We've got a group of small port operators and ship crews who unload bulk carriers with ordinary single-hook cranes: fertiliser, grain, ore fines, anything up to 1.2 t/m³. There's no power or cable at the hook. They want a radio remote control clamshell grab bucket of 15 m³ that carries 18 t of cargo. The driver must be able to dump at any height, from up to 80 m away, and it has to stay shut if power or signal is lost. Fine cargo mustn't trickle out on the way to the hopper. Figure on 40 grabs a year.

The cranes lift 32 t on the hook, grab included, and hoist at 0.5 m/s. The hook needs a ring with a clear opening of 200 x 350 mm. From hook to the lowest point we have 12 m, open or closed. Closed, it should sit on a 4 x 4 m patch of deck; while opening it may not spread past 5 m, because of the hatches. Closing should take no more than 10 s and opening under 20 s, full or empty. Reckon on 25 cycles an hour, and 100 working hours before anybody has to attend to the electrics. Those are 24 V and IP67, like the rest of their gear. It lives in salt air and dust and gets knocked about. Routine care is done by the crew with hand tools and a grease gun.

We have plate cutting, a press brake, rolls, welding bays, lathes, mills and portable boring and honing gear. Outside we can get castings, forgings, gear cutting, mouldings, rubber, hydraulics, electronics and plating.

The designer's answer:

**One hook has to close it**

The only power is the hoist. A motor and pump on the grab would need a cable, or an engine that the crew must look after. A latch that trips on touchdown cannot dump in mid-air. So the hook closes the shells through a tackle, something locks the tackle to the shells, and the radio only has to undo that lock.

I reckon the grab at 10.3 t, so 28 t hangs on the hook, or 275 kN. At the first bite the hook can pull no harder than the empty weight, about 101 kN, so the tackle must multiply it. Three falls give 303 kN. The shells need 1,336 mm between head and lower beam to swing 70 degrees, which is 4.0 m of rope and 8 s of hoisting. Five falls would dig harder but take 6.7 m and 13 s, and would add 2.7 m to a height of 10.2 m. Both limits would be missed.

There are two 36 mm ropes at 137 kN each, under a balancer that shares the load. Each runs round a sheave in the middle beam, over one in the head, and back to an anchor on the middle beam. The head's axle is skewed 14 degrees. One side of each head sheave then stands above the middle sheave's groove, 55 mm off centre, and the other above the anchor at 221 mm. Sheaves of 650 mm tread (18 rope diameters) and their sealed roller bearings are bought. Each sheave carries 275 kN, 75 mm from the middle of its cheek, so a 120 mm axle bends at 275 x 75 / 170 cm³ = 122 MPa. That stress comes and goes with every lift, so I take tempered 42CrMo4.

The anchors lie on opposite sides of the middle beam, and each twists it with 137 kN x 0.30 m = 41 kN m. The beam has windows for its sheaves, so 20 mm diaphragms above and below them box it in.

The ropes press the head down with four falls, 549 kN. With its own weight that puts 150 kN into each of four struts leaning 20 degrees. A 160 x 100 x 10 hollow section sees about 32 MPa, and its Euler load over 2,914 mm is some 1,700 kN.

**Letting go under 824 kN**

Six rope falls lift the middle beam with 824 kN, and the lock must hold that and release it. A pawl would drop it all at once. Oil can be throttled, and a shut valve holds without current. One central cylinder would stand where the sheaves are, so I use two, 960 mm apart, with 180 mm bores and 90 mm rods. Their ring area is 190.9 cm² each, so they hold at 216 bar. A relief valve at 315 bar caps snatches and warming oil, and barrels and pipes are laid out for 350. The barrel's 19.5 mm wall then sees 181 MPa at its bore.

The rods point up into towers on the middle beam. Ball seats let each rod find its own line before four M20 screws clamp it. Their nominal 760 kN of preload stays above the 412 kN that the rod pulls, and above the 668 kN at 350 bar. A torque wrench can leave it a quarter lower, at 570 kN, so the screws' stretch must be measured as they are tightened.

To open, a 24 V pilot valve vents a size 25 cartridge, and the weight of the lower beam and shells drives 53 litres from above the pistons into tanks in the lower beam. To reset, the crew set the open grab down and the middle beam's weight pushes the rods home. Check valves in the pistons pass oil upward, and a 12 mm orifice in each barrel's foot forces the rod side full. No pump is needed.

The middle beam hangs 50 mm below its top stops. About half of that covers the give of the oil under load and the rest is closing reserve. On release the ropes snatch the beam up through what is left, so more reserve would mean a harder jolt.

**Keeping fines in**

A rubber lip along the bottom would be cut by ore and hard floors. The seal is therefore steel: a 15 mm plate under one lip laps the other by 65 mm, with a ramp that picks up a shell riding low. Toothed racks close the side seams under channel covers, where a rubber skirt wipes the opposite rack, out of the cargo's way. Gear segments at the hinges keep the shells in step, so that the teeth meet.

Skins are 10 mm and lips 30 mm, in 450 HB wear plate; the structure is S355. Each shell hangs on two 30 mm arms tied by a 168 mm tube, and ribs run from the lip along the floor. The inside section is 2.28 m² a shell over 3.376 m, so two shells hold 15.4 m³ up to the 33 degree slope of their end plates. Arms and tubes take a few tenths, and the heap's peak gives about as much back.

**Plate, long bores and a dry bay**

At 40 a year nearly everything is cut plate and sawn section, which needs no patterns or dies. Skins are rolled, and covers and the head's sides are folded. Bosses, pins, glands and pistons are turned; the valve block is milled. The weldments are too large for our mill, so pin bores are milled 0.8 mm under size on loose plates, welded up on mandrels and honed in line with a portable hone. Cylinder seats are ground after welding.

Main pins are 110 mm and strut pins 80 mm, in C45, running in bronze bushes. A main pin sees about 230 kN once strut thrust and lip pressure are added to its share of the lift. Over two 45 mm bushes that is 23 MPa. Every fork has 6 mm of room a side; washers ground to suit take it up at the near end, and the far end floats.

The lower beam has an oil tank at each end and a dry bay between. The valve stack and a gasketed equipment box sit in the bay, so no cable crosses a joint. Two 12 V, 24 Ah batteries feed the receiver and the coil, with the stop and function relays in series. Five different plug families prevent a wrong connection. The antenna stands outside on the lid. The two pressure pipes run in clamps from the glands to the block, and an angle roofs the one that crosses the deck.

Assembly starts with the shells standing lip to lip. The lower beam, already carrying valve, cylinders, pipes and box, goes over their arms and is pinned. The middle beam comes down over the cylinders, then the strut frames and head go on, and the ropes are reeved last. In service the crew reach grease nipples on the pins, a lid over the batteries, a cover over the throttle and manual override, and a sump under each tank.

**Against the brief**

- 15 m³ and 18 t: the volume is met, by the section above, for cargo that heaps at 33 degrees. Grain lies at about 25, which takes 0.10 m² off each shell's section, gives no peak to make up for arms and tubes, and leaves some 14.4 m³, so there it is missed until the shells are longer or their brims higher. The lock holds 18 t at 216 bar; the arms, beams, balancer and their welds still need their sums, fatigue included. How full the grab digs itself is to be tested.
- 32 t hook: met at rest, at about 28 t. The jolt on release is not covered. I estimate 1.2 to 1.6 times the load for a moment, depending on the crane. That is 34 to 45 t with a full grab, so the limit is missed then. This is the weakest point and comes first in testing. The valve needs a creep stage that lets the middle beam up to its top stops slowly before full flow; its speed has to be worked out and the hook load measured, and it costs some of the 6 s left for opening and up to 5 Ah of charge.
- Hook ring, 200 x 350 mm: met. Once fitted, its straps cover the lowest 140 mm, so a ring of 350 mm would leave only 210 mm clear for the hook. This one is 350 + 140 = 490 mm long inside. The longer sides raise the bending at its crown by 7%, which would bring the 60 t of a 350 mm ring down to 56 t. I order it for 50 t, above the 45 t that I estimate for the worst jolt, and its maker has to certify that before the first lift.
- Hook to lowest point, 12 m: met, 10.2 m closed and at most 10.7 m, about halfway through opening.
- Deck patch, 4 x 4 m: missed. The grab has room there, at 3.35 x 3.62 m over the seam covers, but it can't sit unaided. Closed, it rests on shoes only 220 mm wide, so it must stay on the hook or be chocked. Each grab therefore needs a welded cradle within the 4 x 4 m that steadies both shells from the sides and leaves the weight on the shoes, since shells held up far out would spread once the ropes are slack; its footing has to be worked out for a heeling deck.
- Spread, 5 m: met, 4.53 m at its widest, near 58 degrees of swing.
- Closing in 10 s: met, 8 s at 0.5 m/s.
- Opening in 20 s: to be tested. I estimate 11 to 12 s loaded and 14 s empty, to which the creep stage adds its share; cold oil will be slower.
- Dumping at any height: met. Radio at 80 m: to be tested.
- Shut without power or signal: met; the pilot valve is normally closed.
- 24 V: met, with two 12 V batteries in series.
- No trickle, IP67, and life in salt air, dust and knocks: to be tested.
- 100 hours: met as drawn, but not shown with the creep stage. At most 42 mA for the receiver plus 1.2 A for a twelfth of the time takes 14 of 24 Ah; the creep stage, at 1.2 A for up to 6 s in each of 2,500 cycles, makes it 19. Batteries worn to 80% hold just 19.2 Ah, and less in the cold, so the coil needs a lower holding current or the box larger batteries.
- Crew care: met for greasing, charging and draining. Cylinder seals are a workshop job.
- 40 a year: suits cut and welded plate; not costed.

Two compromises remain. Nothing measures the opening, so the driver judges it by eye. No rail guides the middle beam either; its rods steady it over the lower beam, which the geared shells and struts must keep plumb. The side load on rods and glands has to be worked out before release.

The model that follows still lacks the creep stage and the cradle. Both hold up its release, because people work under and beside the grab.

design.py (build123d, millimetres) builds the pieces and their assembly, and ends with product, the parts list, where each made piece names the folder of its shop programs. Its other words: bodies: what moves as one, the first standing still; joins: how the copies of a body hold; joints: a tree, each at 0 in the pose drawn; stops: copies that meet at the end of a range; loops: pins that close a linkage; couples: gears, screws, belts and cables; springs: their two ends; cables: drawn only; order: each copy with the way it comes from, and how far; show: about six seconds of the product at work; stands: false if it is held, hung or bolted down; mounted: what a wall, door or bench holds; bends: pressed aside as the other moves; part_of: the larger machine; carries: the load of its use; yearly: how many are made in a year; spec: the ratings, loads, sizes and flows of such a product; drives: what moves each axis; tools: tool points with their payload. Part 1 of 4:

FILE: design.py
"""Radio remote control clamshell grab, 15 m3, with leak-proof lips, hanging closed on its two ropes."""
import math

from build123d import *


# Linkage: x across the span, y along the lips
HINGE, FOOT, HEAD_PIN = Vector(190, 2100), Vector(1160, 1490), Vector(155, 4225)
OPENING = 70
FALLS, PAYLOAD = 3, 18000
PRESSURE = 350  # bar, with the relief valve at full flow; the rated load hangs on 216
STRUT_Y, STRUT_W, STRUT_H, STRUT_WALL = 710, 100, 160, 10
CHEEK_T, INNER_CHEEK_Y, ARM_Y = 30, 620, 770
STRUT_PIN_D, STRUT_SEAT_D, MAIN_PIN_D, MAIN_SEAT_D = 80, 95, 110, 130
PIN_PLAY, PRESS, FIT_UP, FLANGE_T = 0.2, 0.09, 0.2, 4
FORK_ROOM, END_FLOAT = 6, 0.4  # room a side in every fork; washers, ground to suit, locate the near end, and the far end floats

# Shells
KEEL_Z, SEAM_Z, HALF_LENGTH = 30, 1950, 1700
FLOOR_SLOPE, FLOOR, BELLY_TURN, BELLY_R, WALL, CORNER_TURN, CORNER_R, BRIM = 12, 775, 66, 750, 185, 69, 150, 370
SKIN_T, END_T, BAND_T, BAND_W = 10, 12, 20, 190
LIP_W, LIP_T, BEVEL, TOP_BEVEL, NOSE_CHAMFER = 300, 30, 7, 25, 3
SEAL_W, SEAL_T, SEAL_LAP, SEAL_RAMP, RAMP_ANGLE = 110, 15, 65, 7, 20  # the other lip rides up the ramp
RACK_W, RACK_TEETH, RACK_DEPTH, SEAM_GAP, END_SETBACK, RACK_LEAD = 200, 16, 40, 1, 30, (25, 8)
COVER_W, COVER_H, COVER_T, COVER_R, COVER_GAP = 220, 90, 6, 14, 8
COVER_RIBS, COVER_RIB_T, SHOE_R = (-700, 0, 700), 10, 20  # ribs brace each cover, and a wear shoe closes its foot
SKIRT_W, SKIRT_T, SKIRT_PRESS, SKIRT_SQUEEZE = 52, 6, 2, 1  # a rubber skirt in each cover wipes the other shell's rack
SKIRT_BAR_W, SKIRT_BAR_T, SKIRT_BOLTS, SKIRT_PITCH = 36, 12, 8, 250
ARM_R, HUMP, SHOULDER, ARM_HEEL = 150, Vector(380, 2250), Vector(1250, 1580), Vector(300, 1660)
THROAT_R = 270  # each arm sweeps round the belly into its floor rib
HORN_H, HORN_L = 100, 300
RIB_H, RIB_T, RIB_NOSE, RIB_HEEL_H, RIB_TIP = 150, 30, 60, 100, 5  # three ribs run from each lip along the floor
LUG_BACK, TIE, TIE_W, TIE_T = 170, Vector(1130, 1330), 220, 40  # the tie hangs each foot lug on its arm
TUBE, TUBE_D, TUBE_WALL = Vector(460, 1790), 168, 10
BRACE_ROOT, BRACE_TIP, BRACE_W, BRACE_H, BRACE_WALL = Vector(530, 2060), Vector(385, 1905), 80, 50, 5
BOSS_D, BOSS_L, FOOT_BOSS_D = 180, 110, 180
GEAR_TEETH, SEGMENT_TEETH, GEAR_T, BACKLASH, GEAR_BACK_R, ROOT_R = 19, 7, 40, 2, 130, 7.5  # module 20, keeps the shells in step
DOWEL_D, DOWEL_R, DOWEL_PITCHES = 20, 125, 2.25  # a dowel clocks each segment, so many pitches above the mesh

# Strut frames: distances count from the head pin
EYE_L = 130
HEAD_GEAR_TEETH, SECTOR_TEETH, SECTOR_BACKLASH, EYE_FLAT = 20, 3, 4, 70  # keeps the head level when the ropes are slack
CROSS_AT, CROSS_TUBE, CROSS_WALL = (1080, 2290), 100, 5
FLARE_W, FLARE_END, FLARE_R, FLARE_T = 120, 340, 100, 8
RAIL_Y, RAIL, RAIL_WALL, RUNG_D, RUNGS, STIRRUP_L, STIRRUP_R = 170, 30, 3, 20, 2, 330, 40

# Head
HEAD_Z, HEAD_TOP, HEAD_T, HEAD_FLOOR_T = 4120, 4360, 20, 25
HEAD_END_X, HEAD_MID_X, HEAD_MID_Y, HEAD_BEND_R = 440, 520, 380, 60
HEAD_AXLE_Z, SKEW, HEAD_SHEAVE_N, WELL, WELL_R, HANGER_BUTT, HANGER_R = 3955, 14, 142, 350, 60, 415, 130
ACCESS_D, ROPE_HOLE_D, ROPE_NOTCH_D = 200, 70, 58
SHIELD_X, SHIELD_T, SHIELD_TOP, SHIELD_NECK, SHIELD_TAPER, SHIELD_H, SHIELD_RIB = 415, 12, 350, 90, 330, 500, 70

# Rope guides: heights count from the top of the head
ROPE_X, ROPE_Y, ROPE_D = 385, 55, 36
GUIDE_BASE, GUIDE_BASE_T, GUIDE_BOLTS, GUIDE_IN, GUIDE_T = (260, 330), 12, (180, 280), 96, 15
GUIDE_EAR_X, GUIDE_EAR_R = 87, 46
ROLLER_D, ROLLER_L, ROLLER_OFF, LOW_ROLLER_Z, HIGH_ROLLER_Z = 70, 184, 58, 52, 124
SMALL_PIN_D, ROLLER_SEAT_D, ROLLER_BORE, ROLLER_BUSH_L, ROLLER_FLANGE_T = 25, 32, 28, 33, 3

# Sheaves, bought for 36 mm rope, on SL04 5024 bearings
TREAD_D, SHEAVE_D, RIM_W, RIM_LAND, GROOVE_R, GROOVE_ANGLE = 650, 740, 90, 50, 19, 45
HUB_D, HUB_W, BEARING_D, BEARING_W, AXLE_D, SPACER_D, SHEAVE_ROOM = 230, 100, 180, 80, 120, 140, 60
WEB_HOLES, WEB_HOLE_D, WEB_HOLE_R = 6, 90, 205

# Middle beam
BLOCK_X, BLOCK_Z, BLOCK_AXLE_Z, BLOCK_TIE_Z, TOWER_Z = 155, 2630, 3070, 3505, 4020
BLOCK_SOLE, TOWER_IN, TOWER_OUT, TOWER_KNEE_Z, WINDOW_H, CROSSHEAD_T = 280, 330, 620, 3000, 750, 100
TOP_STOP_Y, TOP_STOP_W, TOP_STOP_GAP = 650, 70, 50  # the oil yields 25 mm under full load; the rest is closing reserve, which sets the drop on release
DIAPHRAGM_T, DIAPHRAGM_IN, DIAPHRAGM_DRAIN_D = 20, 20, 80  # a plate over and one under the sheaves box the beam in
WING_T, WING_X, GUARD_R, GUARD_ANGLE = 20, 420, 395, -25
ANCHOR_Z, ANCHOR_T, ANCHOR_R, ANCHOR_FOOT, SOCKET_PIN_D, WEB_H = 2900, 60, 70, 110, 64, 300

# Lower beam
BEAM_X, BEAM_Z, BEAM_TOP, BEAM_TOP_T, BEAM_FLOOR_T, BEAM_SIDE_T, LEDGE = 290, 2100, 2600, 25, 20, 15, 10
FORK_Z, FORK_R, SLOT_Z = 1980, 90, 2490
BAY_Y, BULKHEAD_T, VALVE_WALL_T, TANK_END_Y, TANK_END_T = 280, 20, 40, 630, 12
LAND_W, LAND_DEPTH = 110, 0.5  # ground along one edge of the valve wall, for the block's O-rings
BALANCE, BALANCE_D, BALANCE_WALL = ((-200, 2170), (-10, 2525)), 60, 5
STOP, STOP_AT, PAD_L = (140, 100), 155, 400
BREATHER, OIL_Z = (230, -360), 2500
SUMP_D, SUMP_HOLE_D, SUMP_H, SUMP_PCD, SUMP_COVER_T = 320, 260, 60, 290, 12  # each tank is cleaned out, and its strainer changed, from below
RETURN, RETURN_D, RETURN_WALL, RETURN_BEND_R = [(0, 0, 0), (0, 150, 0), (0, 150, -220)], 35, 3, 70  # ends under the lowest oil level
SERVICE, SERVICE_COVER, SERVICE_PITCH = (300, 300), (360, 360), 165  # reaches the throttle, the coil and its override
SEAT_D, SEAT_T, SEAT_HOLE_D = 350, 30, 260

# Cylinders, 180 / 90
CYLINDER_Y, BORE, ROD_D, BARREL_D, BARREL_Z, BARREL_TOP = 480, 180, 90, 219, 2130, 3800
BARREL_MOUTH, ROD_TIP, LEAD_ANGLE = 186, 85, 30  # lead-ins for the seals
FOOT_FLANGE_D, FOOT_PCD, SPIGOT_D, SPIGOT_L, TOP_FLANGE_D, TOP_PCD, RING_T, WELD_PREP, CYLINDER_SCREWS = 340, 290, 244, 22, 290, 255, 40, 6, 12
GLAND_L, GLAND_T, PISTON_L, PISTON_TOP, ROD_SOCKET = 60, 55, 100, 2285, 25
PISTON_BANDS, PISTON_BAND_W, PISTON_SEAL_Z, PISTON_SEAL_W, PISTON_SEAL_D, BAND_DEPTH = (8, 75), 15, 30, 8, 159, 1.55
GLAND_BANDS, GLAND_BAND_W, ROD_SEAL_Z, ROD_SEAL_W, ROD_SEAL_D = (-50, -15), 25, 22, 12.5, 105
WIPER_Z, WIPER_W, WIPER_D, WIPER_MOUTH = 46, 6, 98, 95.5  # ISO 6195 type A housing, open to the air
GLAND_RING_Z, SPIGOT_RING_Z, PISTON_RING_Z, BACK_UP_T = -35, -11, 90, 2.5
ROD_SCREWS, ROD_PCD, ROD_TAP = 4, 50, (54, 42)  # M20, class 10.9, tightened to 560 N m: 760 kN of preload at each end of a rod that pulls 412 kN
BALL_R, BALL_D, BALL_T, BALL_RISE, ROD_FLOAT = 150, 110, 40, 3, 5  # ball seats slide and tilt to suit each rod before its screws are tightened
CHECKS, CHECK_R, CHECK_M, CHECK_THREAD, CHECK_NOSE, CHECK_L, CHECK_IN_D = 6, 67, 27, 20, 25, 32, 18
PORT_Z, PORT_D, PORT_R, PORT_FACE, PORT_SPOT_D, PORT_ANGLE = 26, 19, 68, 143, 42, 90  # in the gland, so that no seal crosses a hole
# The foot valve lets oil in freely and out through its orifice: the middle beam's weight forces the rod side full, and sinks home in 4 s
FOOT_T, FOOT_SCREWS, FOOT_SCREW_PCD, INTAKES, INTAKE_D, INTAKE_PCD, ORIFICE_D, ORIFICE_AT = 15, 6, 200, 6, 32, 84, 12, (76, 0)
DISC_D, DISC_T, DISC_STEM, STRAINER_D, STRAINER_H, STRAINER_FLANGE_T = 132, 4, (10, 16), 170, 50, 3

# Pressure pipes, in DIN 3015 clamps
PIPE_D, PIPE_WALL, PIPE_BEND_R, RISER_R, PIPE_Z, STAY_Z = 25, 3, 50, 180, 2790, 3050
PIPE_CLAMP, PIPE_CLAMP_SCREWS, PIPE_CLAMP_GAP = (50, 30, 18), ((-16.5, 0), (16.5, 0)), 0.3
DECK_CLAMP_Y, DECK_CLAMP_T, PIPE_GUARD, PIPE_GUARD_AT = -340, 15, (60, 60, 6, 380), (-192, -110)
BANJO, BANJO_SEAT, BANJO_NUT = 50, 38, (40, 64)

# Valve stack, about the cartridge's axis: ISO 7368 size 25 cavity, ISO 4401-03 pilot face
VALVE_X, VALVE_Z, VALVE_W, VALVE_L, VALVE_UP, VALVE_DOWN = -220, 2450, 100, 150, 120, 80
CAVITY, NOSE, OUTLET_D, INLETS, GALLERY_Y, PILOT_OFF, COVER_SCREW_OFF = (45, 58), (34, 72), 25, (-44, -114), 75, 33, 29
VALVE_SCREWS = [(x, y) for x in (-35, 35) for y in (-62, 100)]
CAP_W, CAP_SIDE, CAP_T, CHAMBER = 85, 55, 70, (24, 50)
PILOT_P, PILOT_T, PILOT_SCREWS, CAP_FEED_Z = 45.4, 24.6, ((19.5, -21.5), (50.5, -21.5), (18.75, 19), (51.25, 19)), 25
POPPET_LIFT, POPPET_FLOOR, RELIEF_Z, RELIEF_DRAIN_X = 6, -30, -85, 28

# Equipment box: x along the beam, y up, z out of its back wall
BOX_X, BOX_Z, BOX_W, BOX_H, BOX_T, BOX_BEND_R = 55, 2345, 450, 360, 3, 3
HATCH, FRAME, FRAME_T, LID, LID_T, GASKET_T, SQUEEZE = (460, 370), (580, 444), 12, (510, 420), 6, 3, 0.5
FRAME_SCREWS = [(x, y) for x in (-272, 272) for y in (-185, 0, 185)]
LID_SCREWS = [(x, y) for x in (-240, -80, 80, 240) for y in (-195, 195)] + [(-240, 0), (240, 0)]
SWITCH_AT, CHARGE_AT, ANTENNA_AT, VENT_AT, CABLE_GLAND_AT, GLAND_HOLE_D = (60, 70), (140, 70), (-120, 130), (190, 155), (185, 20), 16.5
BATTERY, BATTERY_GAP, MAT_T, MAT_SQUEEZE = (175, 125, 166), 5, 10, 1.5
PACKER, PACKER_T = (100, 156), 8  # self-adhesive foam in the gaps takes up the batteries' tolerance and swelling
CLAMP, CLAMP_TRAVEL, POST_D, CHASSIS_POST_L = (40, 25, 4, 420), 6, 16, 16  # the clamp bears on the batteries, clear of its posts
CHASSIS_AT, CHASSIS, CHASSIS_T, CHASSIS_SCREWS = (-20, 80), (340, 170), 4, (310, 140)
RECEIVER_AT, RECEIVER, RECEIVER_SCREWS = (-90, 0), (76, 120, 55), (56, 140)
BOARD_AT, BOARD, BOARD_SCREWS, BOARD_T, BOARD_LIFT = (60, 0), (120, 80), (108, 68), 1.6, 8
POLE_X, SWITCH_BEHIND, CHARGE_BEHIND, HEADER_H = 65, 40, 25, 8
# Place and pitch of each plug; no two are of one family, so none fits another's socket
TERMINALS = {"battery": (-36, -28, 7.62), "switch": (0, -28, 5.08), "charger": (36, -28, 3.96), "receiver": (-28, 26, 4.2), "coil": (32, 26, 3.81)}

# Balancer
BALANCER_Z, BALANCER_R, BALANCER_RISE, STRAP_T, STRAP_R, STRAP_DROP, RING_PIN_Z = 9400, 75, 190, 30, 90, 40, 330
RING_BAR, RING_IN = 56, (200, 490)  # the straps cover the lowest 140, which leaves 350 clear for the hook

# Keeper plates to DIN 15058: length, width, thickness, screw spacing, screw, depth of the pin's slot
SMALL_KEEPER, LARGE_KEEPER = (140, 40, 10, 100, 16, 10), (190, 50, 12, 140, 20, 12)
PIN_NOSE, PIN_TAIL, NIPPLE_WELL = 20, 6, (25, 18)
CLEARANCE = {6: 6.6, 8: 9, 10: 11, 16: 17.5, 20: 22}
TOOLING_D = 7  # holes for the mill's hold-down screws


def polar(radius, degrees):
    return Vector(radius * math.cos(math.radians(degrees)), radius * math.sin(math.radians(degrees)))


def heading(v):
    return math.degrees(math.atan2(v.Y, v.X))


def grid(spacing):
    return [(x * spacing[0] / 2, y * spacing[1] / 2) for x in (-1, 1) for y in (-1, 1)]


def bolt_circle(pcd, count=CYLINDER_SCREWS):
    return [polar(pcd / 2, (k + 0.5) * 360 / count) for k in range(count)]


def stations(start, angle, moves):
    """Points and headings along a plate's outside. A move is a length, or (degrees to the left, outside radius)."""
    path = [(Vector(start), angle)]
    for move in moves:
        p, a = path[-1]
        path.append((p + polar(move[1], a + 90) + polar(move[1], a + move[0] - 90), a + move[0]) if isinstance(move, tuple) else (p + polar(move, a), a))
    return path


def inset(station, depth):
    return station[0] + polar(depth, station[1] + 90)


def trace(path, depth=0):
    for a, b in zip(path, path[1:]):
        if a[1] == b[1]:
            Line(inset(a, depth), inset(b, depth))
        else:
            TangentArc(inset(a, depth), inset(b, depth), tangent=polar(1, a[1]))


def bent_section(path, t, plane):
    with BuildSketch(plane) as section:
        with BuildLine():
            trace(path)
            trace(path, t)
            for end in (path[0], path[-1]):
                Line(end[0], inset(end, t))
        make_face()
    return section.sketch


def half_section(*points):
    """A turned piece's section from (diameter, z)."""
    with BuildSketch(Plane.XZ) as section:
        Polygon(*[(d / 2, z) for d, z in points], align=None)
    return section.sketch


def ring_groove(d, root, z, width):
    return [(d, z - width / 2), (root, z - width / 2), (root, z + width / 2), (d, z + width / 2)]


def mirrored(half):
    return half + [(-x, y) for x, y in reversed(half)]


def tangent_point(centre, radius, point, side):
    reach = Vector(point) - Vector(centre)
    return Vector(centre) + polar(radius, heading(reach) + side * math.degrees(math.acos(radius / reach.length)))


def holes(d, places):
    with Locations(*places):
        Circle(d / 2, mode=Mode.SUBTRACT)


def drilled(at, into, d, depth, point=140):
    """A blind hole; depth runs to the drill's tip."""
    cone = d / 2 / math.tan(math.radians(point / 2))
    revolve(Plane(origin=at, z_dir=into).location * half_section((0, 0), (d, 0), (d, depth - cone), (0, depth)), Axis(at, into), mode=Mode.SUBTRACT)


# Sizes that follow from the others
INSIDE_Y, BOSS_Y, COVER_L = HALF_LENGTH - END_T, ARM_Y - GEAR_T, SEAM_Z - KEEL_Z
TOE = Vector(0, KEEL_Z) + Vector(polar(LIP_T - BEVEL, FLOOR_SLOPE).Y, -polar(BEVEL, FLOOR_SLOPE).X)
HEEL = TOE + polar(LIP_W, FLOOR_SLOPE)
KEEL_END = TOE + polar(BEVEL / math.tan(math.radians(FLOOR_SLOPE)), FLOOR_SLOPE)
SKIN_MOVES = [FLOOR, (BELLY_TURN, BELLY_R), WALL, (CORNER_TURN, CORNER_R), BRIM]
SKIN = stations(HEEL, FLOOR_SLOPE, SKIN_MOVES)
ROOF = SKIN[-1][1]
RIDGE = SKIN[-1][0] + polar((SEAM_Z - SKIN[-1][0].Y) / polar(1, ROOF).Y, ROOF)
STRUT_L, LEAN = (FOOT - HEAD_PIN).length, heading(FOOT - HEAD_PIN) + 90
OPEN_FOOT = HINGE + (FOOT - HINGE).rotate(Axis.Z, OPENING)
STROKE = OPEN_FOOT.Y + math.sqrt(STRUT_L ** 2 - (OPEN_FOOT.X - HEAD_PIN.X) ** 2) - HEAD_PIN.Y
BRACE_RUN = Vector(BRACE_TIP.X - BRACE_ROOT.X, INSIDE_Y - ARM_Y - CHEEK_T, BRACE_TIP.Y - BRACE_ROOT.Y)
BRACE_PLANE = Plane(origin=(0, 0, 0), x_dir=BRACE_RUN, z_dir=BRACE_RUN.cross(Vector(0, 0, 1).cross(BRACE_RUN)))
BRACE_CUT = BRACE_PLANE.to_local_coords(Vector(0, 1, 0))
CROSS_L = 2 * STRUT_Y - STRUT_W
HEAD_Y, HEAD_DEPTH = ARM_Y + CHEEK_T, HEAD_TOP - HEAD_T - HEAD_Z
HEAD_BEND = math.degrees(math.atan2(HEAD_MID_X - HEAD_END_X, ARM_Y - HEAD_MID_Y))
HEAD_SETBACK = (HEAD_BEND_R + HEAD_T) * math.tan(math.radians(HEAD_BEND / 2))
HEAD_LEG = math.hypot(HEAD_MID_X - HEAD_END_X, ARM_Y - HEAD_MID_Y) - HEAD_SETBACK
HANGER_N, BLOCK_CHEEK_Y = HEAD_SHEAVE_N + SHEAVE_ROOM, ROPE_Y + SHEAVE_ROOM
PITCH_R = (TREAD_D + ROPE_D) / 2
ANCHOR = Vector(PITCH_R, HEAD_SHEAVE_N).rotate(Axis.Z, SKEW)
BLOCK_OUT, GUARD = BLOCK_X + CHEEK_T, polar(GUARD_R, GUARD_ANGLE)
INNER_FORK_Y, OUTER_FORK_Y = BOSS_Y - FLANGE_T - FORK_ROOM - CHEEK_T, BOSS_Y + BOSS_L + FLANGE_T + FORK_ROOM
BEAM_Y, BEAM_IN, TANK_FLOOR, TANK_ROOF = OUTER_FORK_Y + CHEEK_T, BEAM_X - BEAM_SIDE_T, BEAM_Z + BEAM_FLOOR_T, BEAM_TOP - BEAM_TOP_T
ROD_FOOT, ROD_TOP = PISTON_TOP - ROD_SOCKET, TOWER_Z - CROSSHEAD_T - BALL_RISE - BALL_T
ROD_L, DECK_PIPE_Z = ROD_TOP - ROD_FOOT, BEAM_TOP + DECK_CLAMP_T + PIPE_CLAMP[2]
VALVE_Y, VALVE_TOP = BAY_Y - VALVE_L, VALVE_Z + VALVE_UP
FRAME_Z = BEAM_X + GASKET_T - SQUEEZE - BOX_X
LID_Z, BOX_DEPTH = FRAME_Z + FRAME_T + GASKET_T - SQUEEZE, FRAME_Z + FRAME_T - BOX_T
BOX_FLOOR = BOX_T - BOX_H / 2
BATTERY_TOP, BATTERY_X = BOX_FLOOR + MAT_T - MAT_SQUEEZE + BATTERY[1], (BATTERY[0] + BATTERY_GAP) / 2
CLAMP_POST_X = 2 * BATTERY_X + (BATTERY_GAP + POST_D) / 2
POPPET_SPRING, POPPET_SPRING_FREE, POPPET_SPRING_L = (19, 1.6), 100, CHAMBER[1] - POPPET_FLOOR  # opens at 1.1 bar
DOWEL_WAY = 180 - DOWEL_PITCHES * 360 / GEAR_TEETH
BALANCER_ARM = math.hypot(ROPE_X, ROPE_Y)
STRUT_GRIP, MAIN_GRIP, RING_GRIP = HEAD_Y - INNER_CHEEK_Y, BEAM_Y - INNER_FORK_Y, ANCHOR_T + 2 * STRAP_T
HEAD_GRIP, BLOCK_GRIP = 2 * (HANGER_N + CHEEK_T), 2 * (BLOCK_CHEEK_Y + CHEEK_T)
ROLLER_GRIP, GUARD_GRIP = 2 * (GUIDE_IN + GUIDE_T), 2 * (BLOCK_CHEEK_Y + WING_T)


def keeper_rise(pin_d, keeper):
    return pin_d / 2 - keeper[5] + keeper[1] / 2 + PIN_PLAY


def keeper_holes(centre, pin_d, keeper):
    x, y = tuple(centre)[:2]
    return [(x + side * keeper[3] / 2, y + keeper_rise(pin_d, keeper)) for side in (-1, 1)]


def head_inside(y):
    """Half the clear width between the head's side plates."""
    return HEAD_MID_X - (y - HEAD_MID_Y) * math.tan(math.radians(HEAD_BEND)) - HEAD_T / math.cos(math.radians(HEAD_BEND))


def floor_at(x):
    return Vector(x, TOE.Y + (x - TOE.X) * math.tan(math.radians(FLOOR_SLOPE)))


def over_floor(along, up):
    return TOE + polar(along, FLOOR_SLOPE) + polar(up, FLOOR_SLOPE + 90)


# Shells

def make_skin():
    # Two halves, butt welded, since the whole floor is wider than the cutting table
    with BuildPart() as skin:
        extrude(bent_section(stations((0, 0), 0, SKIN_MOVES), SKIN_T, Plane.XZ), amount=INSIDE_Y / 2, both=True)
    return skin.part


def make_lip():
    with BuildPart() as lip:
        with BuildSketch(Plane.XZ):
            under, over = (BEVEL / math.tan(math.radians(a)) for a in (FLOOR_SLOPE, TOP_BEVEL))
            Polygon((0, BEVEL), (under, 0), (LIP_W, 0), (LIP_W, LIP_T), (over, LIP_T), (0, LIP_T - BEVEL), align=None)
            Polygon((0, 0), (BEVEL + NOSE_CHAMFER, 0), (0, BEVEL + NOSE_CHAMFER), align=None, mode=Mode.SUBTRACT)
        extrude(amount=INSIDE_Y, both=True)
    return lip.part


def flat_bar(width, length, t):
    with BuildPart() as bar:
        with BuildSketch():
            Rectangle(width, length)
        extrude(amount=t)
    return bar.part


def make_sealing_plate():
    with BuildPart() as plate:
        with BuildSketch(Plane.XZ):
            ramp = SEAL_RAMP / math.tan(math.radians(RAMP_ANGLE))
            Polygon((0, 0), (SEAL_W, 0), (SEAL_W, SEAL_T), (ramp, SEAL_T), (0, SEAL_T - SEAL_RAMP), align=None)
        extrude(amount=HALF_LENGTH, both=True)
    return plate.part


def make_end_plate():
    with BuildPart() as plate:
        with BuildSketch():
            with BuildLine():
                trace(SKIN[1:-1])
                Polyline(SKIN[-2][0], RIDGE, (END_SETBACK, SEAM_Z), (END_SETBACK, KEEL_Z), KEEL_END, SKIN[1][0])
            make_face()
        extrude(amount=END_T)
    return plate.part


def make_top_band():
    with BuildPart() as band:
        with BuildSketch():
            edge = inset(SKIN[-1], BAND_W)
            knee = edge + polar((SEAM_Z - BAND_W - 60 - edge.Y) / polar(1, ROOF).Y, ROOF)
            toe = Axis(edge, polar(1, ROOF)).intersect(Axis(SKIN[2][0], polar(1, SKIN[2][1])))
            with BuildLine():
                trace(SKIN[3:5])
                Polyline(SKIN[4][0], RIDGE, (RACK_W, SEAM_Z), (RACK_W, knee.Y), knee, toe, SKIN[3][0])
            make_face()
        extrude(amount=BAND_T)
    return band.part


def rack(phase):
    """A side lip whose teeth close the seam. Its foot is flat for the shoe; the one that slides onto it has a lead-in."""
    with BuildPart() as lip:
        with BuildSketch():
            step = COVER_L / RACK_TEETH / 2
            teeth = [(SEAM_GAP + phase * (-1) ** k * RACK_DEPTH / 2, SEAM_Z - k * step) for k in range(2 * RACK_TEETH + 1)]
            if phase > 0:
                heel, (run, rise) = teeth.pop()[0], RACK_LEAD
                teeth += [(heel - RACK_DEPTH * rise / step, KEEL_Z + rise), (heel + run, KEEL_Z)]
            Polygon(*teeth, (COVER_W / 2, KEEL_Z), floor_at(RACK_W), (RACK_W, SEAM_Z), align=None)
        extrude(amount=BAND_T)
    return lip.part


def make_cover_rack():
    return rack(-1)


def make_plain_rack():
    return rack(1)


def channel(width, legs, t, radius, length, plane):
    r = radius + t
    with BuildPart() as part:
        path = stations((-width / 2, legs[0]), -90, [legs[0] - r, (90, r), width - 2 * r, (90, r), legs[1] - r])
        extrude(bent_section(path, t, plane), amount=length / 2, both=True)
    return part.part


SKIRT_HOLES = [(0, (k - (SKIRT_BOLTS - 1) / 2) * SKIRT_PITCH) for k in range(SKIRT_BOLTS)]
SKIRT_BACK = COVER_H + SKIRT_PRESS - SKIRT_W
SKIRT_LINE = SKIRT_BACK + SKIRT_BAR_W / 2


def make_seam_cover():
    """Its back lies on z = 0; the short leg, at +x, carries the skirt."""
    with BuildPart() as cover:
        add(channel(COVER_W, (COVER_H, COVER_H - COVER_GAP), COVER_T, COVER_R, COVER_L, Plane.XZ))
        for _, y in SKIRT_HOLES:
            drilled((COVER_W / 2, y, SKIRT_LINE), (-1, 0, 0), CLEARANCE[10], COVER_T, 180)
    return cover.part


def make_cover_rib():
    """It stands on the cover's own rack, clear of the other's teeth and of the skirt."""
    with BuildPart() as rib:
        with BuildSketch() as outline:
            half, waist = COVER_W / 2 - COVER_T, SKIRT_BACK - 4
            Polygon((-half, COVER_T), (half, COVER_T), (half, waist), (half - 30, waist), (-RACK_DEPTH / 2 - 10, COVER_H), (-half, COVER_H), align=None)
            fillet(outline.vertices().group_by(Axis.Y)[0], COVER_R + 0.5)
        extrude(amount=COVER_RIB_T)
    return rib.part


def make_cover_shoe():
    with BuildPart() as shoe:
        with BuildSketch() as outline:
            Rectangle(COVER_W, COVER_H + BAND_T, align=(Align.CENTER, Align.MIN))
            fillet(outline.vertices().group_by(Axis.Y)[-1], SHOE_R)
        extrude(amount=KEEL_Z)
    return shoe.part


def strip(width, t, hole):
    """Its bolt line lies on x = 0, half the clamp bar's width from its back edge."""
    with BuildPart() as part:
        with BuildSketch():
            with Locations((-SKIRT_BAR_W / 2, 0)):
                Rectangle(width, COVER_L, align=(Align.MIN, Align.CENTER))
            holes(hole, SKIRT_HOLES)
        extrude(amount=t)
    return part.part


def make_seam_skirt():
    return strip(SKIRT_W, SKIRT_T, CLEARANCE[10])


def make_skirt_bar():
    return strip(SKIRT_BAR_W, SKIRT_BAR_T, 10)


def make_arm():
    with BuildPart() as arm:
        with BuildSketch():
            top, low = tangent_point(HINGE, ARM_R, HUMP, 1), tangent_point(HINGE, ARM_R, ARM_HEEL, -1)
            foot, throat = inset(SKIN[1], SKIN_T + RIB_H), inset(SKIN[1], SKIN_T + RIB_H + THROAT_R)
            knee = tangent_point(throat, THROAT_R, ARM_HEEL, -1)
            with BuildLine():
                trace(SKIN[1:], SKIN_T)
                Polyline(inset(SKIN[-1], SKIN_T), inset(SKIN[-1], -HORN_H), SHOULDER, HUMP, top)
                ThreePointArc(top, HINGE + polar(ARM_R, 150), low)
                Polyline(low, ARM_HEEL, knee)
                TangentArc(foot, knee, tangent=polar(1, FLOOR_SLOPE))
                Line(foot, inset(SKIN[1], SKIN_T))
            make_face()
            holes(BOSS_D + FIT_UP, [HINGE])
            holes(DOWEL_D, [HINGE + polar(DOWEL_R, DOWEL_WAY)])
            holes(TUBE_D + FIT_UP, [TUBE])
            holes(FOOT_BOSS_D + FIT_UP, [FOOT])
        extrude(amount=CHEEK_T)
    return arm.part


def make_arm_horn():
    with BuildPart() as horn:
        with BuildSketch():
            Polygon((0, 0), (HORN_L, 0), (HORN_L, 5), (0, HORN_H), align=None)
        extrude(amount=CHEEK_T)
    return horn.part


# A rib's nose lies on the lip, and bridges the weld between lip and skin
RIB_FRONT = [inset(SKIN[1], SKIN_T), over_floor(LIP_W + 35, SKIN_T), over_floor(LIP_W + 5, LIP_T), over_floor(RIB_NOSE, LIP_T), over_floor(RIB_NOSE, LIP_T + RIB_TIP),
             over_floor(LIP_W, LIP_T + RIB_HEEL_H), inset(SKIN[1], SKIN_T + RIB_H)]


def make_floor_rib():
    """It is butt welded right through to the arm's foot."""
    with BuildPart() as rib:
        with BuildSketch():
            with BuildLine():
                Polyline(*RIB_FRONT, close=True)
            make_face()
        extrude(amount=RIB_T)
    return rib.part


def make_middle_rib():
    """It covers the seam between the skin's halves, and runs out on the belly."""
    with BuildPart() as rib:
        with BuildSketch():
            with BuildLine():
                Polyline(*RIB_FRONT, inset(SKIN[2], SKIN_T + RIB_TIP), inset(SKIN[2], SKIN_T))
                trace(SKIN[1:3], SKIN_T)
            make_face()
        extrude(amount=RIB_T)
    return rib.part


def make_foot_lug():
    with BuildPart() as lug:
        with BuildSketch():
            back = SHOULDER + (HUMP - SHOULDER).normalized() * LUG_BACK
            with BuildLine():
                trace(SKIN[2:], SKIN_T)
                Polyline(inset(SKIN[-1], SKIN_T), inset(SKIN[-1], -HORN_H), SHOULDER, back, FOOT + polar(LUG_BACK, 170), FOOT + polar(LUG_BACK + 70, 225),
                         inset(SKIN[2], SKIN_T))
            make_face()
            holes(FOOT_BOSS_D + FIT_UP, [FOOT])
        extrude(amount=CHEEK_T)
    return lug.part


def make_lug_tie():
    return flat_bar(TIE_W, ARM_Y - INNER_CHEEK_Y - CHEEK_T, TIE_T)


def tube(d, bore, length, start=0):
    with BuildPart() as part:
        with BuildSketch(Plane.XY.offset(start)):
            Circle(d / 2)
            if bore:
                Circle(bore / 2, mode=Mode.SUBTRACT)
        extrude(amount=length)
    return part.part


def sleeve(d, bore, length, lead=1):
    with BuildPart() as part:
        revolve(half_section((bore + 2 * lead, 0), (d - 2 * lead, 0), (d, lead), (d, length - lead), (d - 2 * lead, length), (bore + 2 * lead, length),
                             (bore, length - lead), (bore, lead)), Axis.Z)
    return part.part


def box_tube(w, h, wall, length):
    with BuildPart() as part:
        with BuildSketch(Plane.YZ):
            RectangleRounded(w, h, 1.5 * wall)
            RectangleRounded(w - 2 * wall, h - 2 * wall, 0.5 * wall, mode=Mode.SUBTRACT)
        extrude(amount=length / 2, both=True)
    return part.part


def make_torque_tube():
    return tube(TUBE_D, TUBE_D - 2 * TUBE_WALL, 2 * INSIDE_Y)


def make_brace():
    with BuildPart() as brace:
        add(box_tube(BRACE_W, BRACE_H, BRACE_WALL, BRACE_RUN.length + 2 * BRACE_W))
        for side in (-1, 1):
            split(bisect_by=Plane(origin=(side * BRACE_RUN.length / 2, 0, 0), z_dir=BRACE_CUT * -side))
    return brace.part


def make_hinge_boss():
    return sleeve(BOSS_D, MAIN_SEAT_D, BOSS_L)


SMALL_KEEPER_HOLES = keeper_holes((0, 0), STRUT_PIN_D, SMALL_KEEPER)


def make_foot_boss():
    with BuildPart() as boss:
        add(sleeve(FOOT_BOSS_D, STRUT_PIN_D, CHEEK_T))
        with Locations(*SMALL_KEEPER_HOLES):
            Hole(SMALL_KEEPER[4] / 2)
    return boss.part


def trace_teeth(pitch_r, teeth, count, backlash):
    """A row of involute teeth whose middle lies a quarter pitch past the x axis, so that it meshes with its twin turned over; gives the row's two ends."""
    module, pitch = 2 * pitch_r / teeth, 360 / teeth
    base_r, tip_r, root_r = pitch_r * math.cos(math.radians(20)), pitch_r + module, pitch_r - 1.25 * module
    involute = lambda r: math.degrees(math.sqrt(max(r * r / base_r ** 2 - 1, 0)) - math.acos(min(base_r / r, 1)))
    half = lambda r: pitch / 4 - math.degrees(backlash / 4 / pitch_r) + involute(pitch_r) - involute(r)
    angles = [(k - (count - 1) / 2 + 0.25) * pitch for k in range(count)]
    for a in angles:
        for side in (-1, 1):
            flank = [polar(r, a + side * half(r)) for r in (root_r, base_r, pitch_r + module / 5, tip_r)]
            Line(*flank[:2])
            ThreePointArc(*flank[1:])
        Line(polar(tip_r, a - half(tip_r)), polar(tip_r, a + half(tip_r)))
    for a, b in zip(angles, angles[1:]):
        Line(polar(root_r, a + half(root_r)), polar(root_r, b - half(root_r)))
    return polar(root_r, angles[0] - half(root_r)), polar(root_r, angles[-1] + half(root_r))


GEAR_TOOLING = [tuple(polar(110, a))[:2] for a in (45, 135, 225, 315)]


def make_gear_segment():
    with BuildPart() as gear:
        with BuildSketch() as outline:
            with BuildLine():
                first, last = trace_teeth(HINGE.X, GEAR_TEETH, SEGMENT_TEETH, BACKLASH)
                back = tangent_point((0, 0), GEAR_BACK_R, last, 1), tangent_point((0, 0), GEAR_BACK_R, first, -1)
                Line(last, back[0])
                ThreePointArc(back[0], (first + last).normalized() * -GEAR_BACK_R, back[1])
                Line(back[1], first)
            make_face()
            fillet([v for v in outline.vertices() if abs(Vector(v).length - first.length) < 0.1], ROOT_R)
            Circle((BOSS_D + FIT_UP) / 2, mode=Mode.SUBTRACT)
            holes(DOWEL_D, [(DOWEL_R, 0)])
            holes(TOOLING_D, GEAR_TOOLING)
        extrude(amount=GEAR_T)
    return gear.part


# Strut frames

def make_strut():
    return box_tube(STRUT_W, STRUT_H, STRUT_WALL, STRUT_L - 2 * EYE_L)


FLAT_WAY, FLAT_W = 270 - LEAN, 2 * math.sqrt((STRUT_H / 2) ** 2 - EYE_FLAT ** 2)


def make_strut_eye():
    """Its flat faces the other frame's eye, and clocks the sector."""
    with BuildPart() as eye:
        with BuildSketch():
            Circle(STRUT_H / 2)
            Rectangle(EYE_L, STRUT_H, align=(Align.MIN, Align.CENTER))
            with Locations(polar(STRUT_H / 2, FLAT_WAY)):
                Rectangle(STRUT_H - 2 * EYE_FLAT, STRUT_H, rotation=FLAT_WAY, mode=Mode.SUBTRACT)
            Circle(STRUT_SEAT_D / 2, mode=Mode.SUBTRACT)
        extrude(amount=STRUT_W)
        chamfer([e for e in eye.edges().filter_by(GeomType.CIRCLE) if e.radius < STRUT_H / 2 - 1], 1)
    return eye.part


def make_strut_sector():
    with BuildPart() as sector:
        with BuildSketch():
            with BuildLine():
                first, last = trace_teeth(HEAD_PIN.X, HEAD_GEAR_TEETH, SECTOR_TEETH, SECTOR_BACKLASH)
                Polyline(first, (EYE_FLAT, -FLAT_W / 2), (EYE_FLAT, FLAT_W / 2), last)
            make_face()
        extrude(amount=GEAR_T)
    return sector.part


def make_cross_tube():
    return box_tube(CROSS_TUBE, CROSS_TUBE, CROSS_WALL, CROSS_L)


def make_cross_plate():
    with BuildPart() as plate:
        with BuildSketch():
            Rectangle(FLARE_END, CROSS_L)
            with Locations(*[(side * (FLARE_W / 2 + FLARE_END / 2), 0) for side in (-1, 1)]):
                RectangleRounded(FLARE_END, CROSS_L - 2 * FLARE_T - 14, FLARE_R, mode=Mode.SUBTRACT)
        extrude(amount=FLARE_T)
    return plate.part


RAIL_L = CROSS_AT[1] - CROSS_AT[0] - CROSS_TUBE


def make_ladder_rail():
    return box_tube(RAIL, RAIL, RAIL_WALL, RAIL_L)


def make_ladder_rung():
    return tube(RUNG_D, 0, 2 * RAIL_Y - RAIL)


def bent_rod(corners, radius, d, wall=None):
    with BuildPart() as rod:
        with BuildLine() as path:
            FilletPolyline(*corners, radius=radius)
        with BuildSketch(Plane(origin=corners[0], z_dir=Vector(corners[1]) - Vector(corners[0]))):
            Circle(d / 2)
            if wall:
                Circle(d / 2 - wall, mode=Mode.SUBTRACT)
        sweep(path=path.wire())
    return rod.part


STIRRUP = [(0, -RAIL_Y, 0), (STIRRUP_L, -RAIL_Y, 0), (STIRRUP_L, RAIL_Y, 0), (0, RAIL_Y, 0)]


def make_stirrup():
    return bent_rod(STIRRUP, STIRRUP_R, RUNG_D)


# Head

HEAD_BOLTS = [(s * (ROPE_X + x), s * (ROPE_Y + y)) for s in (1, -1) for x, y in grid(GUIDE_BOLTS)]


def make_head_top():
    with BuildPart() as top:
        with BuildSketch():
            quarter = [(HEAD_MID_X, HEAD_MID_Y), (HEAD_END_X, ARM_Y), (HEAD_END_X, HEAD_Y)]
            Polygon(*mirrored([(x, -y) for x, y in reversed(quarter)] + quarter), align=None)
            holes(ROPE_HOLE_D, [(ROPE_X, ROPE_Y), (-ROPE_X, -ROPE_Y)])
            holes(ACCESS_D, [(0, -CYLINDER_Y), (0, CYLINDER_Y)])
            holes(16, HEAD_BOLTS)
        extrude(amount=HEAD_T)
    return top.part


def make_head_floor():
    with BuildPart() as floor:
        with BuildSketch():
            quarter = [(HEAD_MID_X - HEAD_T - 0.5, HEAD_MID_Y - 2), (head_inside(INNER_CHEEK_Y) - 0.5, INNER_CHEEK_Y)]
            Polygon(*mirrored([(x, -y) for x, y in reversed(quarter)] + quarter), align=None)
            RectangleRounded(2 * WELL + 1, HEAD_GRIP + FIT_UP, WELL_R, rotation=SKEW, mode=Mode.SUBTRACT)
            SlotCenterToCenter(2 * BALANCER_ARM, ROPE_NOTCH_D, rotation=heading(Vector(ROPE_X, ROPE_Y)), mode=Mode.SUBTRACT)
            holes(ACCESS_D, [(0, -CYLINDER_Y), (0, CYLINDER_Y)])
        extrude(amount=HEAD_FLOOR_T)
    return floor.part


def make_head_side():
    with BuildPart() as side:
        turn = (HEAD_BEND, HEAD_BEND_R + HEAD_T)
        path = stations((-ARM_Y, HEAD_MID_X - HEAD_END_X), -HEAD_BEND, [HEAD_LEG, turn, 2 * (HEAD_MID_Y - HEAD_SETBACK), turn, HEAD_LEG])
        extrude(bent_section(path, HEAD_T, Plane.XZ), amount=HEAD_DEPTH / 2, both=True)
    return side.part


HEAD_PINS = [(side * HEAD_PIN.X, HEAD_PIN.Y - HEAD_Z) for side in (-1, 1)]
HEAD_KEEPER_HOLES = [p for pin in HEAD_PINS for p in keeper_holes(pin, STRUT_PIN_D, SMALL_KEEPER)]
HEAD_TOOLING = [(x, HEAD_DEPTH / 2 + y) for x, y in grid((500, 140))]


def bored_plate(plate, d):
    """Lead-in at the mouth of the bores of that diameter."""
    chamfer([e for e in plate.faces().sort_by(Axis.Z)[-1].edges().filter_by(GeomType.CIRCLE) if abs(e.radius - d / 2) < 0.01], 1)


def make_head_end():
    with BuildPart() as end:
        with BuildSketch():
            Rectangle(2 * HEAD_END_X, HEAD_DEPTH, align=(Align.CENTER, Align.MIN))
            holes(STRUT_PIN_D, HEAD_PINS)
            holes(SMALL_KEEPER[4], HEAD_KEEPER_HOLES)
        extrude(amount=CHEEK_T)
        bored_plate(end, STRUT_PIN_D)
    return end.part


def make_head_cheek():
    with BuildPart() as cheek:
        with BuildSketch():
            Rectangle(2 * head_inside(INNER_CHEEK_Y + CHEEK_T) - FIT_UP, HEAD_DEPTH, align=(Align.CENTER, Align.MIN))
            holes(STRUT_PIN_D, HEAD_PINS)
            holes(TOOLING_D, HEAD_TOOLING)
        extrude(amount=CHEEK_T)
        bored_plate(cheek, STRUT_PIN_D)
    return cheek.part


AXLE_KEEPER_HOLES = keeper_holes((0, 0), AXLE_D, LARGE_KEEPER)
AXLE_TOOLING = [(-60, -80), (60, -80)]
AXLE_BORE = AXLE_D + PIN_PLAY
HANGER_SHORT, HANGER_LONG = ((HEAD_MID_X - HEAD_T + n * polar(1, SKEW).Y) / polar(1, SKEW).X for n in (-HANGER_N - CHEEK_T, HANGER_N))


def make_sheave_hanger():
    """It stands askew in the head; with its tie it reaches from one side plate to the other."""
    with BuildPart() as hanger:
        with BuildSketch():
            under, over, neck = HEAD_Z - HEAD_AXLE_Z, HEAD_TOP - HEAD_T - HEAD_AXLE_Z, WELL - WELL_R
            low, floor = tangent_point((0, 0), HANGER_R, (neck, under), -1), under + HEAD_FLOOR_T
            right, left = ([(s * low.X, low.Y), (s * neck, under), (s * neck, floor), (s * end, floor), (s * end, over)] for s, end in ((1, HANGER_SHORT), (-1, HANGER_BUTT)))
            with BuildLine():
                Polyline(*right, *reversed(left))
                ThreePointArc(right[0], (0, -HANGER_R), left[0])
            make_face()
            holes(10, [right[2], left[2]])  # corner relief
            Circle(AXLE_BORE / 2, mode=Mode.SUBTRACT)
            holes(LARGE_KEEPER[4], AXLE_KEEPER_HOLES)
            holes(TOOLING_D, AXLE_TOOLING)
        extrude(amount=CHEEK_T)
        bored_plate(hanger, AXLE_BORE)
    return hanger.part


def make_hanger_tie():
    # Butt welded to the hanger, which in one piece would be longer than the mill's travel
    return flat_bar(HANGER_LONG - HANGER_BUTT, HEAD_DEPTH - HEAD_FLOOR_T, CHEEK_T)


def make_rope_shield():
    with BuildPart() as shield:
        with BuildSketch():
            Polygon(*mirrored([(SHIELD_NECK, -SHIELD_H), (SHIELD_NECK, -SHIELD_TAPER), (SHIELD_TOP, -SHIELD_T), (SHIELD_TOP, 0)]), align=None)
        extrude(amount=SHIELD_T)
    return shield.part


def make_shield_rib():
    with BuildPart() as rib:
        with BuildSketch():
            Polygon((0, 0), (0, -SHIELD_H), (SHIELD_T, -SHIELD_H), (SHIELD_RIB, 0), align=None)
        extrude(amount=SHIELD_T)
    return rib.part


# Rope guides

def make_guide_base():
    with BuildPart() as base:
        with BuildSketch():
            RectangleRounded(*GUIDE_BASE, 15)
            Circle(ROPE_HOLE_D / 2, mode=Mode.SUBTRACT)
            holes(CLEARANCE[16], grid(GUIDE_BOLTS))
        extrude(amount=GUIDE_BASE_T)
    return base.part


HIGH_ROLLERS, LOW_ROLLERS = ([(side * ROLLER_OFF, z) for side in (-1, 1)] for z in (HIGH_ROLLER_Z, LOW_ROLLER_Z))


def make_guide_cheek():
    with BuildPart() as cheek:
        with BuildSketch():
            with Locations((0, GUIDE_BASE_T)):
                Rectangle(ROLLER_GRIP, HIGH_ROLLER_Z + 20 - GUIDE_BASE_T, align=(Align.CENTER, Align.MIN))
            with Locations((-GUIDE_EAR_X, HIGH_ROLLER_Z), (GUIDE_EAR_X, HIGH_ROLLER_Z)):
                Circle(GUIDE_EAR_R)
            holes(SMALL_PIN_D + PIN_PLAY, HIGH_ROLLERS)
        extrude(amount=GUIDE_T)
    return cheek.part


def make_guide_end():
    with BuildPart() as end:
        with BuildSketch():
            with Locations((0, GUIDE_BASE_T)):
                Rectangle(2 * GUIDE_IN, 2 * (LOW_ROLLER_Z - GUIDE_BASE_T), align=(Align.CENTER, Align.MIN))
            holes(SMALL_PIN_D + PIN_PLAY, LOW_ROLLERS)
        extrude(amount=GUIDE_T)
    return end.part


ROLLER_SEAT_L = ROLLER_BUSH_L - ROLLER_FLANGE_T + 2


def make_guide_roller():
    """The bore between its bushes is packed with grease."""
    with BuildPart() as roller:
        end = [(ROLLER_BORE, ROLLER_SEAT_L), (ROLLER_SEAT_D, ROLLER_SEAT_L), (ROLLER_SEAT_D, 1), (ROLLER_SEAT_D + 2, 0), (ROLLER_D - 4, 0), (ROLLER_D, 2)]
        revolve(half_section(*end, *[(d, ROLLER_L - z) for d, z in reversed(end)]), Axis.Z)
    return roller.part


# Pins, bushes and keepers

STRUT_BUSH, MAIN_BUSH = (STRUT_PIN_D, STRUT_SEAT_D + PRESS, 112, 50, FLANGE_T), (MAIN_PIN_D, MAIN_SEAT_D + PRESS, 150, 45, FLANGE_T)
ROLLER_BUSH = (SMALL_PIN_D, ROLLER_SEAT_D + 0.06, 40, ROLLER_BUSH_L, ROLLER_FLANGE_T)


def bush(bore, seat, flange, length, t):
    with BuildPart() as part:
        revolve(half_section((bore + 2, 0), (flange, 0), (flange, t), (seat, t), (seat, length - 1), (seat - 1, length), (bore + 2, length), (bore, length - 1),
                             (bore, 1)), Axis.Z)
    return part.part


def make_strut_bush():
    return bush(*STRUT_BUSH)


def make_main_bush():
    return bush(*MAIN_BUSH)


def make_roller_bush():
    return bush(*ROLLER_BUSH)


WASHER_T = FORK_ROOM - END_FLOAT


def make_strut_washer():
    return tube(STRUT_BUSH[2], STRUT_PIN_D + 1, WASHER_T)


def make_main_washer():
    return tube(MAIN_BUSH[2], MAIN_PIN_D + 1, WASHER_T)


# Nominal diameter, play, grip, keeper, and the places of the grease outlets
STRUT_PIN = (STRUT_PIN_D, PIN_PLAY, STRUT_GRIP, SMALL_KEEPER, (-STRUT_GRIP / 2,))
MAIN_PIN = (MAIN_PIN_D, PIN_PLAY, MAIN_GRIP, LARGE_KEEPER, (-MAIN_GRIP / 2,))
RING_PIN = (STRUT_PIN_D, PIN_PLAY, RING_GRIP, SMALL_KEEPER, ())
HEAD_AXLE, BLOCK_AXLE = ((AXLE_D, 0, grip, LARGE_KEEPER, (-CHEEK_T - SHEAVE_ROOM, CHEEK_T + SHEAVE_ROOM - grip)) for grip in (HEAD_GRIP, BLOCK_GRIP))


def pin_ends(grip, outlets):
    """Each greased end: its face, the way in, and its outlet."""
    return list(zip((PIN_NOSE, -grip - PIN_TAIL), (-1, 1), outlets))


def pin(d, play, grip, keeper, outlets):
    """z = 0 lies in the outer face of the cheek that carries the keeper."""
    size, tail = d - play, -grip - PIN_TAIL
    with BuildPart() as part:
        revolve(half_section((0, tail), (size - 4, tail), (size, tail + 5), (size, PIN_NOSE - 2), (size - 4, PIN_NOSE), (0, PIN_NOSE)), Axis.Z)
        with Locations((0, d / 2, keeper[2] / 2)):
            Box(d, 2 * keeper[5], keeper[2] + 0.5, mode=Mode.SUBTRACT)
        for face, way, outlet in pin_ends(grip, outlets):
            drilled((0, 0, face), (0, 0, way), *NIPPLE_WELL, 180)
            drilled((0, 0, face), (0, 0, way), 9, abs(outlet - face) + 5, 118)
            drilled((0, 0, face + way * NIPPLE_WELL[1]), (0, 0, way), 10, 10, 180)
            drilled((size / 2, 0, outlet), (-1, 0, 0), 6, size / 2, 118)
    return part.part


def make_strut_pin():
    return pin(*STRUT_PIN)


def make_main_pin():
    return pin(*MAIN_PIN)


def make_ring_pin():
    return pin(*RING_PIN)


def make_head_axle():
    return pin(*HEAD_AXLE)


def make_block_axle():
    return pin(*BLOCK_AXLE)


def keeper_plate(length, width, t, spacing, screw, _):
    with BuildPart() as keeper:
        with BuildSketch():
            RectangleRounded(length, width, 5)
            holes(CLEARANCE[screw], [(-spacing / 2, 0), (spacing / 2, 0)])
        extrude(amount=t)
    return keeper.part


def make_small_keeper():
    return keeper_plate(*SMALL_KEEPER)


def make_large_keeper():
    return keeper_plate(*LARGE_KEEPER)


PIN_HEAD, CLIP_GROOVE, CLIP_GAP = (34, 5), (23.9, 1.3), 0.5  # groove for DIN 471 25 x 1.2

def headed_pin(grip):
    size, groove = SMALL_PIN_D - PIN_PLAY, -grip - CLIP_GAP
    with BuildPart() as part:
        revolve(half_section((0, groove - 6), (size - 2, groove - 6), (size, groove - 5), (size, groove - CLIP_GROOVE[1]), (CLIP_GROOVE[0], groove - CLIP_GROOVE[1]),
                             (CLIP_GROOVE[0], groove),
                             (size, groove), (size, 0), (PIN_HEAD[0], 0), (PIN_HEAD[0], PIN_HEAD[1] - 1), (PIN_HEAD[0] - 2, PIN_HEAD[1]), (0, PIN_HEAD[1])), Axis.Z)
    return part.part


def make_roller_pin():
    return headed_pin(ROLLER_GRIP)


def make_guard_pin():
    return headed_pin(GUARD_GRIP)


# Sheaves

OUTER_RING_W, HUB_BORE, HUB_SHOULDER_D, HUB_GROOVE = BEARING_W - 1, BEARING_D - 0.03, 170, (183.7, 2.65)  # groove for an SB 180 snap ring


def make_sheave():
    # Bought with its groove turned and hardened, since it is too large for the lathe
    rim, w, seat = SHEAVE_D / 2, HUB_W / 2, OUTER_RING_W / 2
    with BuildPart() as sheave:
        with BuildSketch(Plane.XZ) as section:
            half = [(rim, RIM_W / 2), (rim - RIM_LAND, RIM_W / 2), (rim - 85, 14), (HUB_D / 2, 9), (HUB_D / 2, w), (HUB_SHOULDER_D / 2, w)]
            Polygon(*half, *[(r, -z) for r, z in reversed(half)], align=None)
            fillet([v for v in section.vertices() if (v.X, abs(v.Y)) in half[2:4]], 25)
            touch = Vector(TREAD_D / 2 + GROOVE_R, 0) + polar(GROOVE_R, 90 + GROOVE_ANGLE / 2)
            mouth = touch.Y + (rim - touch.X) * math.tan(math.radians(GROOVE_ANGLE / 2))
            with BuildLine():
                ThreePointArc(touch, (TREAD_D / 2, 0), (touch.X, -touch.Y))
                Polyline(touch, (rim, mouth), (rim, -mouth), (touch.X, -touch.Y))
            make_face(mode=Mode.SUBTRACT)
        revolve(axis=Axis.Z)
        revolve(half_section((0, -seat), (HUB_BORE, -seat), *ring_groove(HUB_BORE, HUB_GROOVE[0], seat + HUB_GROOVE[1] / 2, HUB_GROOVE[1]), (HUB_BORE, w - 1),
                             (HUB_BORE + 2, w), (0, w)), Axis.Z, mode=Mode.SUBTRACT)
        with PolarLocations(WEB_HOLE_R, WEB_HOLES):
            Hole(WEB_HOLE_D / 2)
    return sheave.part


# The side spacers are faced to suit the gap that welding leaves between the cheeks
SIDE_SPACER_L, HEAD_SPACER_L, BLOCK_SPACER_L = SHEAVE_ROOM - BEARING_W / 2 - END_FLOAT, 2 * HEAD_SHEAVE_N - BEARING_W, 2 * ROPE_Y - BEARING_W
SPACER_BORE = AXLE_D + 1


def make_side_spacer():
    return sleeve(SPACER_D, SPACER_BORE, SIDE_SPACER_L)


def make_head_spacer():
    return sleeve(SPACER_D, SPACER_BORE, HEAD_SPACER_L)


def make_block_spacer():
    return sleeve(SPACER_D, SPACER_BORE, BLOCK_SPACER_L)


# Middle beam: heights count from its axle

def make_block_side():
    with BuildPart() as side:
        with BuildSketch():
            face = HEAD_Z - TOP_STOP_GAP
            stop = [(TOWER_OUT, TOWER_Z - 2 * CROSSHEAD_T), (TOP_STOP_Y, TOWER_Z - CROSSHEAD_T), (TOP_STOP_Y, face), (TOP_STOP_Y - TOP_STOP_W, face),
                    (TOP_STOP_Y - 2 * TOP_STOP_W, TOWER_Z)]
            half = [(BLOCK_SOLE, BLOCK_Z), (TOWER_OUT, TOWER_KNEE_Z), *stop, (TOWER_IN, TOWER_Z), (TOWER_IN, BLOCK_TIE_Z + 145), (TOWER_IN - 80, BLOCK_TIE_Z)]
            Polygon(*mirrored([(y, z - BLOCK_AXLE_Z) for y, z in half]), align=None)
            RectangleRounded(2 * BLOCK_CHEEK_Y, WINDOW_H, 12, mode=Mode.SUBTRACT)
        extrude(amount=CHEEK_T)
    return side.part


def make_block_cheek():
    with BuildPart() as cheek:
        with BuildSketch():
            with Locations((0, BLOCK_Z + DIAPHRAGM_IN - BLOCK_AXLE_Z)):
                Rectangle(2 * BLOCK_X, BLOCK_TIE_Z - BLOCK_Z - 2 * DIAPHRAGM_IN, align=(Align.CENTER, Align.MIN))
            Circle(AXLE_BORE / 2, mode=Mode.SUBTRACT)
            holes(LARGE_KEEPER[4], AXLE_KEEPER_HOLES)
            holes(TOOLING_D, AXLE_TOOLING)
        extrude(amount=CHEEK_T)
        bored_plate(cheek, AXLE_BORE)
    return cheek.part


def make_block_web():
    return flat_bar(2 * BLOCK_X, WEB_H, ANCHOR_T)


def make_block_diaphragm():
    """The ropes' anchors lie on opposite sides and twist the beam; these plates take the twist past the sheaves' windows."""
    with BuildPart() as plate:
        with BuildSketch():
            Rectangle(2 * BLOCK_X, 2 * BLOCK_CHEEK_Y)
            Circle(DIAPHRAGM_DRAIN_D / 2, mode=Mode.SUBTRACT)
        extrude(amount=DIAPHRAGM_T)
    return plate.part


def make_sheave_guard():
    with BuildPart() as guard:
        with BuildSketch():
            Polygon((BLOCK_OUT, -250), (WING_X - 60, -220), (WING_X, -150), (WING_X, 140), (WING_X - 120, 350), (BLOCK_OUT, 350), align=None)
            holes(SMALL_PIN_D + PIN_PLAY, [GUARD])
        extrude(amount=WING_T)
    return guard.part


ANCHOR_REACH, SOCKET_BORE = ANCHOR.X - BLOCK_OUT, SOCKET_PIN_D + 1


def make_anchor_lug():
    with BuildPart() as lug:
        with BuildSketch():
            top, low = (-ANCHOR_REACH, ANCHOR_R), (-ANCHOR_REACH, -ANCHOR_FOOT)
            under = tangent_point((0, 0), ANCHOR_R, low, 1)
            with BuildLine():
                Polyline((0, ANCHOR_R), top, low, under)
                ThreePointArc(under, (ANCHOR_R, 0), (0, ANCHOR_R))
            make_face()
            Circle(SOCKET_BORE / 2, mode=Mode.SUBTRACT)
        extrude(amount=ANCHOR_T)
        bored_plate(lug, SOCKET_BORE)
    return lug.part


CROSSHEAD_W, CROSSHEAD_HOLE_D = 240, 20 + 2 * ROD_FLOAT


def make_crosshead():
    with BuildPart() as crosshead:
        with BuildSketch():
            Rectangle(2 * BLOCK_X, CROSSHEAD_W)
            holes(CROSSHEAD_HOLE_D, ROD_HOLES)
        extrude(amount=CROSSHEAD_T)
    return crosshead.part


# Lower beam

CYLINDERS = [(0, -CYLINDER_Y), (0, CYLINDER_Y)]
COUPLINGS = [(VALVE_X, VALVE_Y - z) for z in INLETS]
SPIGOT_HOLE_D, SEAT_TOP, LEVEL_AT = SPIGOT_D + 0.5, BEAM_TOP + SEAT_T, (CYLINDER_Y, OIL_Z - BOX_Z)
SERVICE_SCREWS = [(x * SERVICE_PITCH, y * SERVICE_PITCH) for x in (-1, 0, 1) for y in (-1, 0, 1) if x or y]


def make_beam_top():
    with BuildPart() as top:
        with BuildSketch():
            Rectangle(2 * BEAM_X, 2 * BEAM_Y)
            holes(SEAT_HOLE_D, CYLINDERS)
            holes(20, [BREATHER])
            holes(44, COUPLINGS)
        extrude(amount=BEAM_TOP_T)
    return top.part


def make_cylinder_seat():
    """Welded on the tank's roof, outside and in, so that the roof closes its tapped holes."""
    with BuildPart() as seat:
        add(sleeve(SEAT_D, SPIGOT_HOLE_D, SEAT_T))
        with Locations(*bolt_circle(FOOT_PCD)):
            Hole(10)
    return seat.part


def make_beam_floor():
    with BuildPart() as floor:
        with BuildSketch():
            Rectangle(2 * (BEAM_X + LEDGE), 2 * (TANK_END_Y + TANK_END_T + LEDGE))
            holes(SUMP_HOLE_D, CYLINDERS)
        extrude(amount=BEAM_FLOOR_T)
    return floor.part


SUMP_SCREWS, SUMP_TAP = [tuple(p)[:2] for p in bolt_circle(SUMP_PCD)], (28, 20)
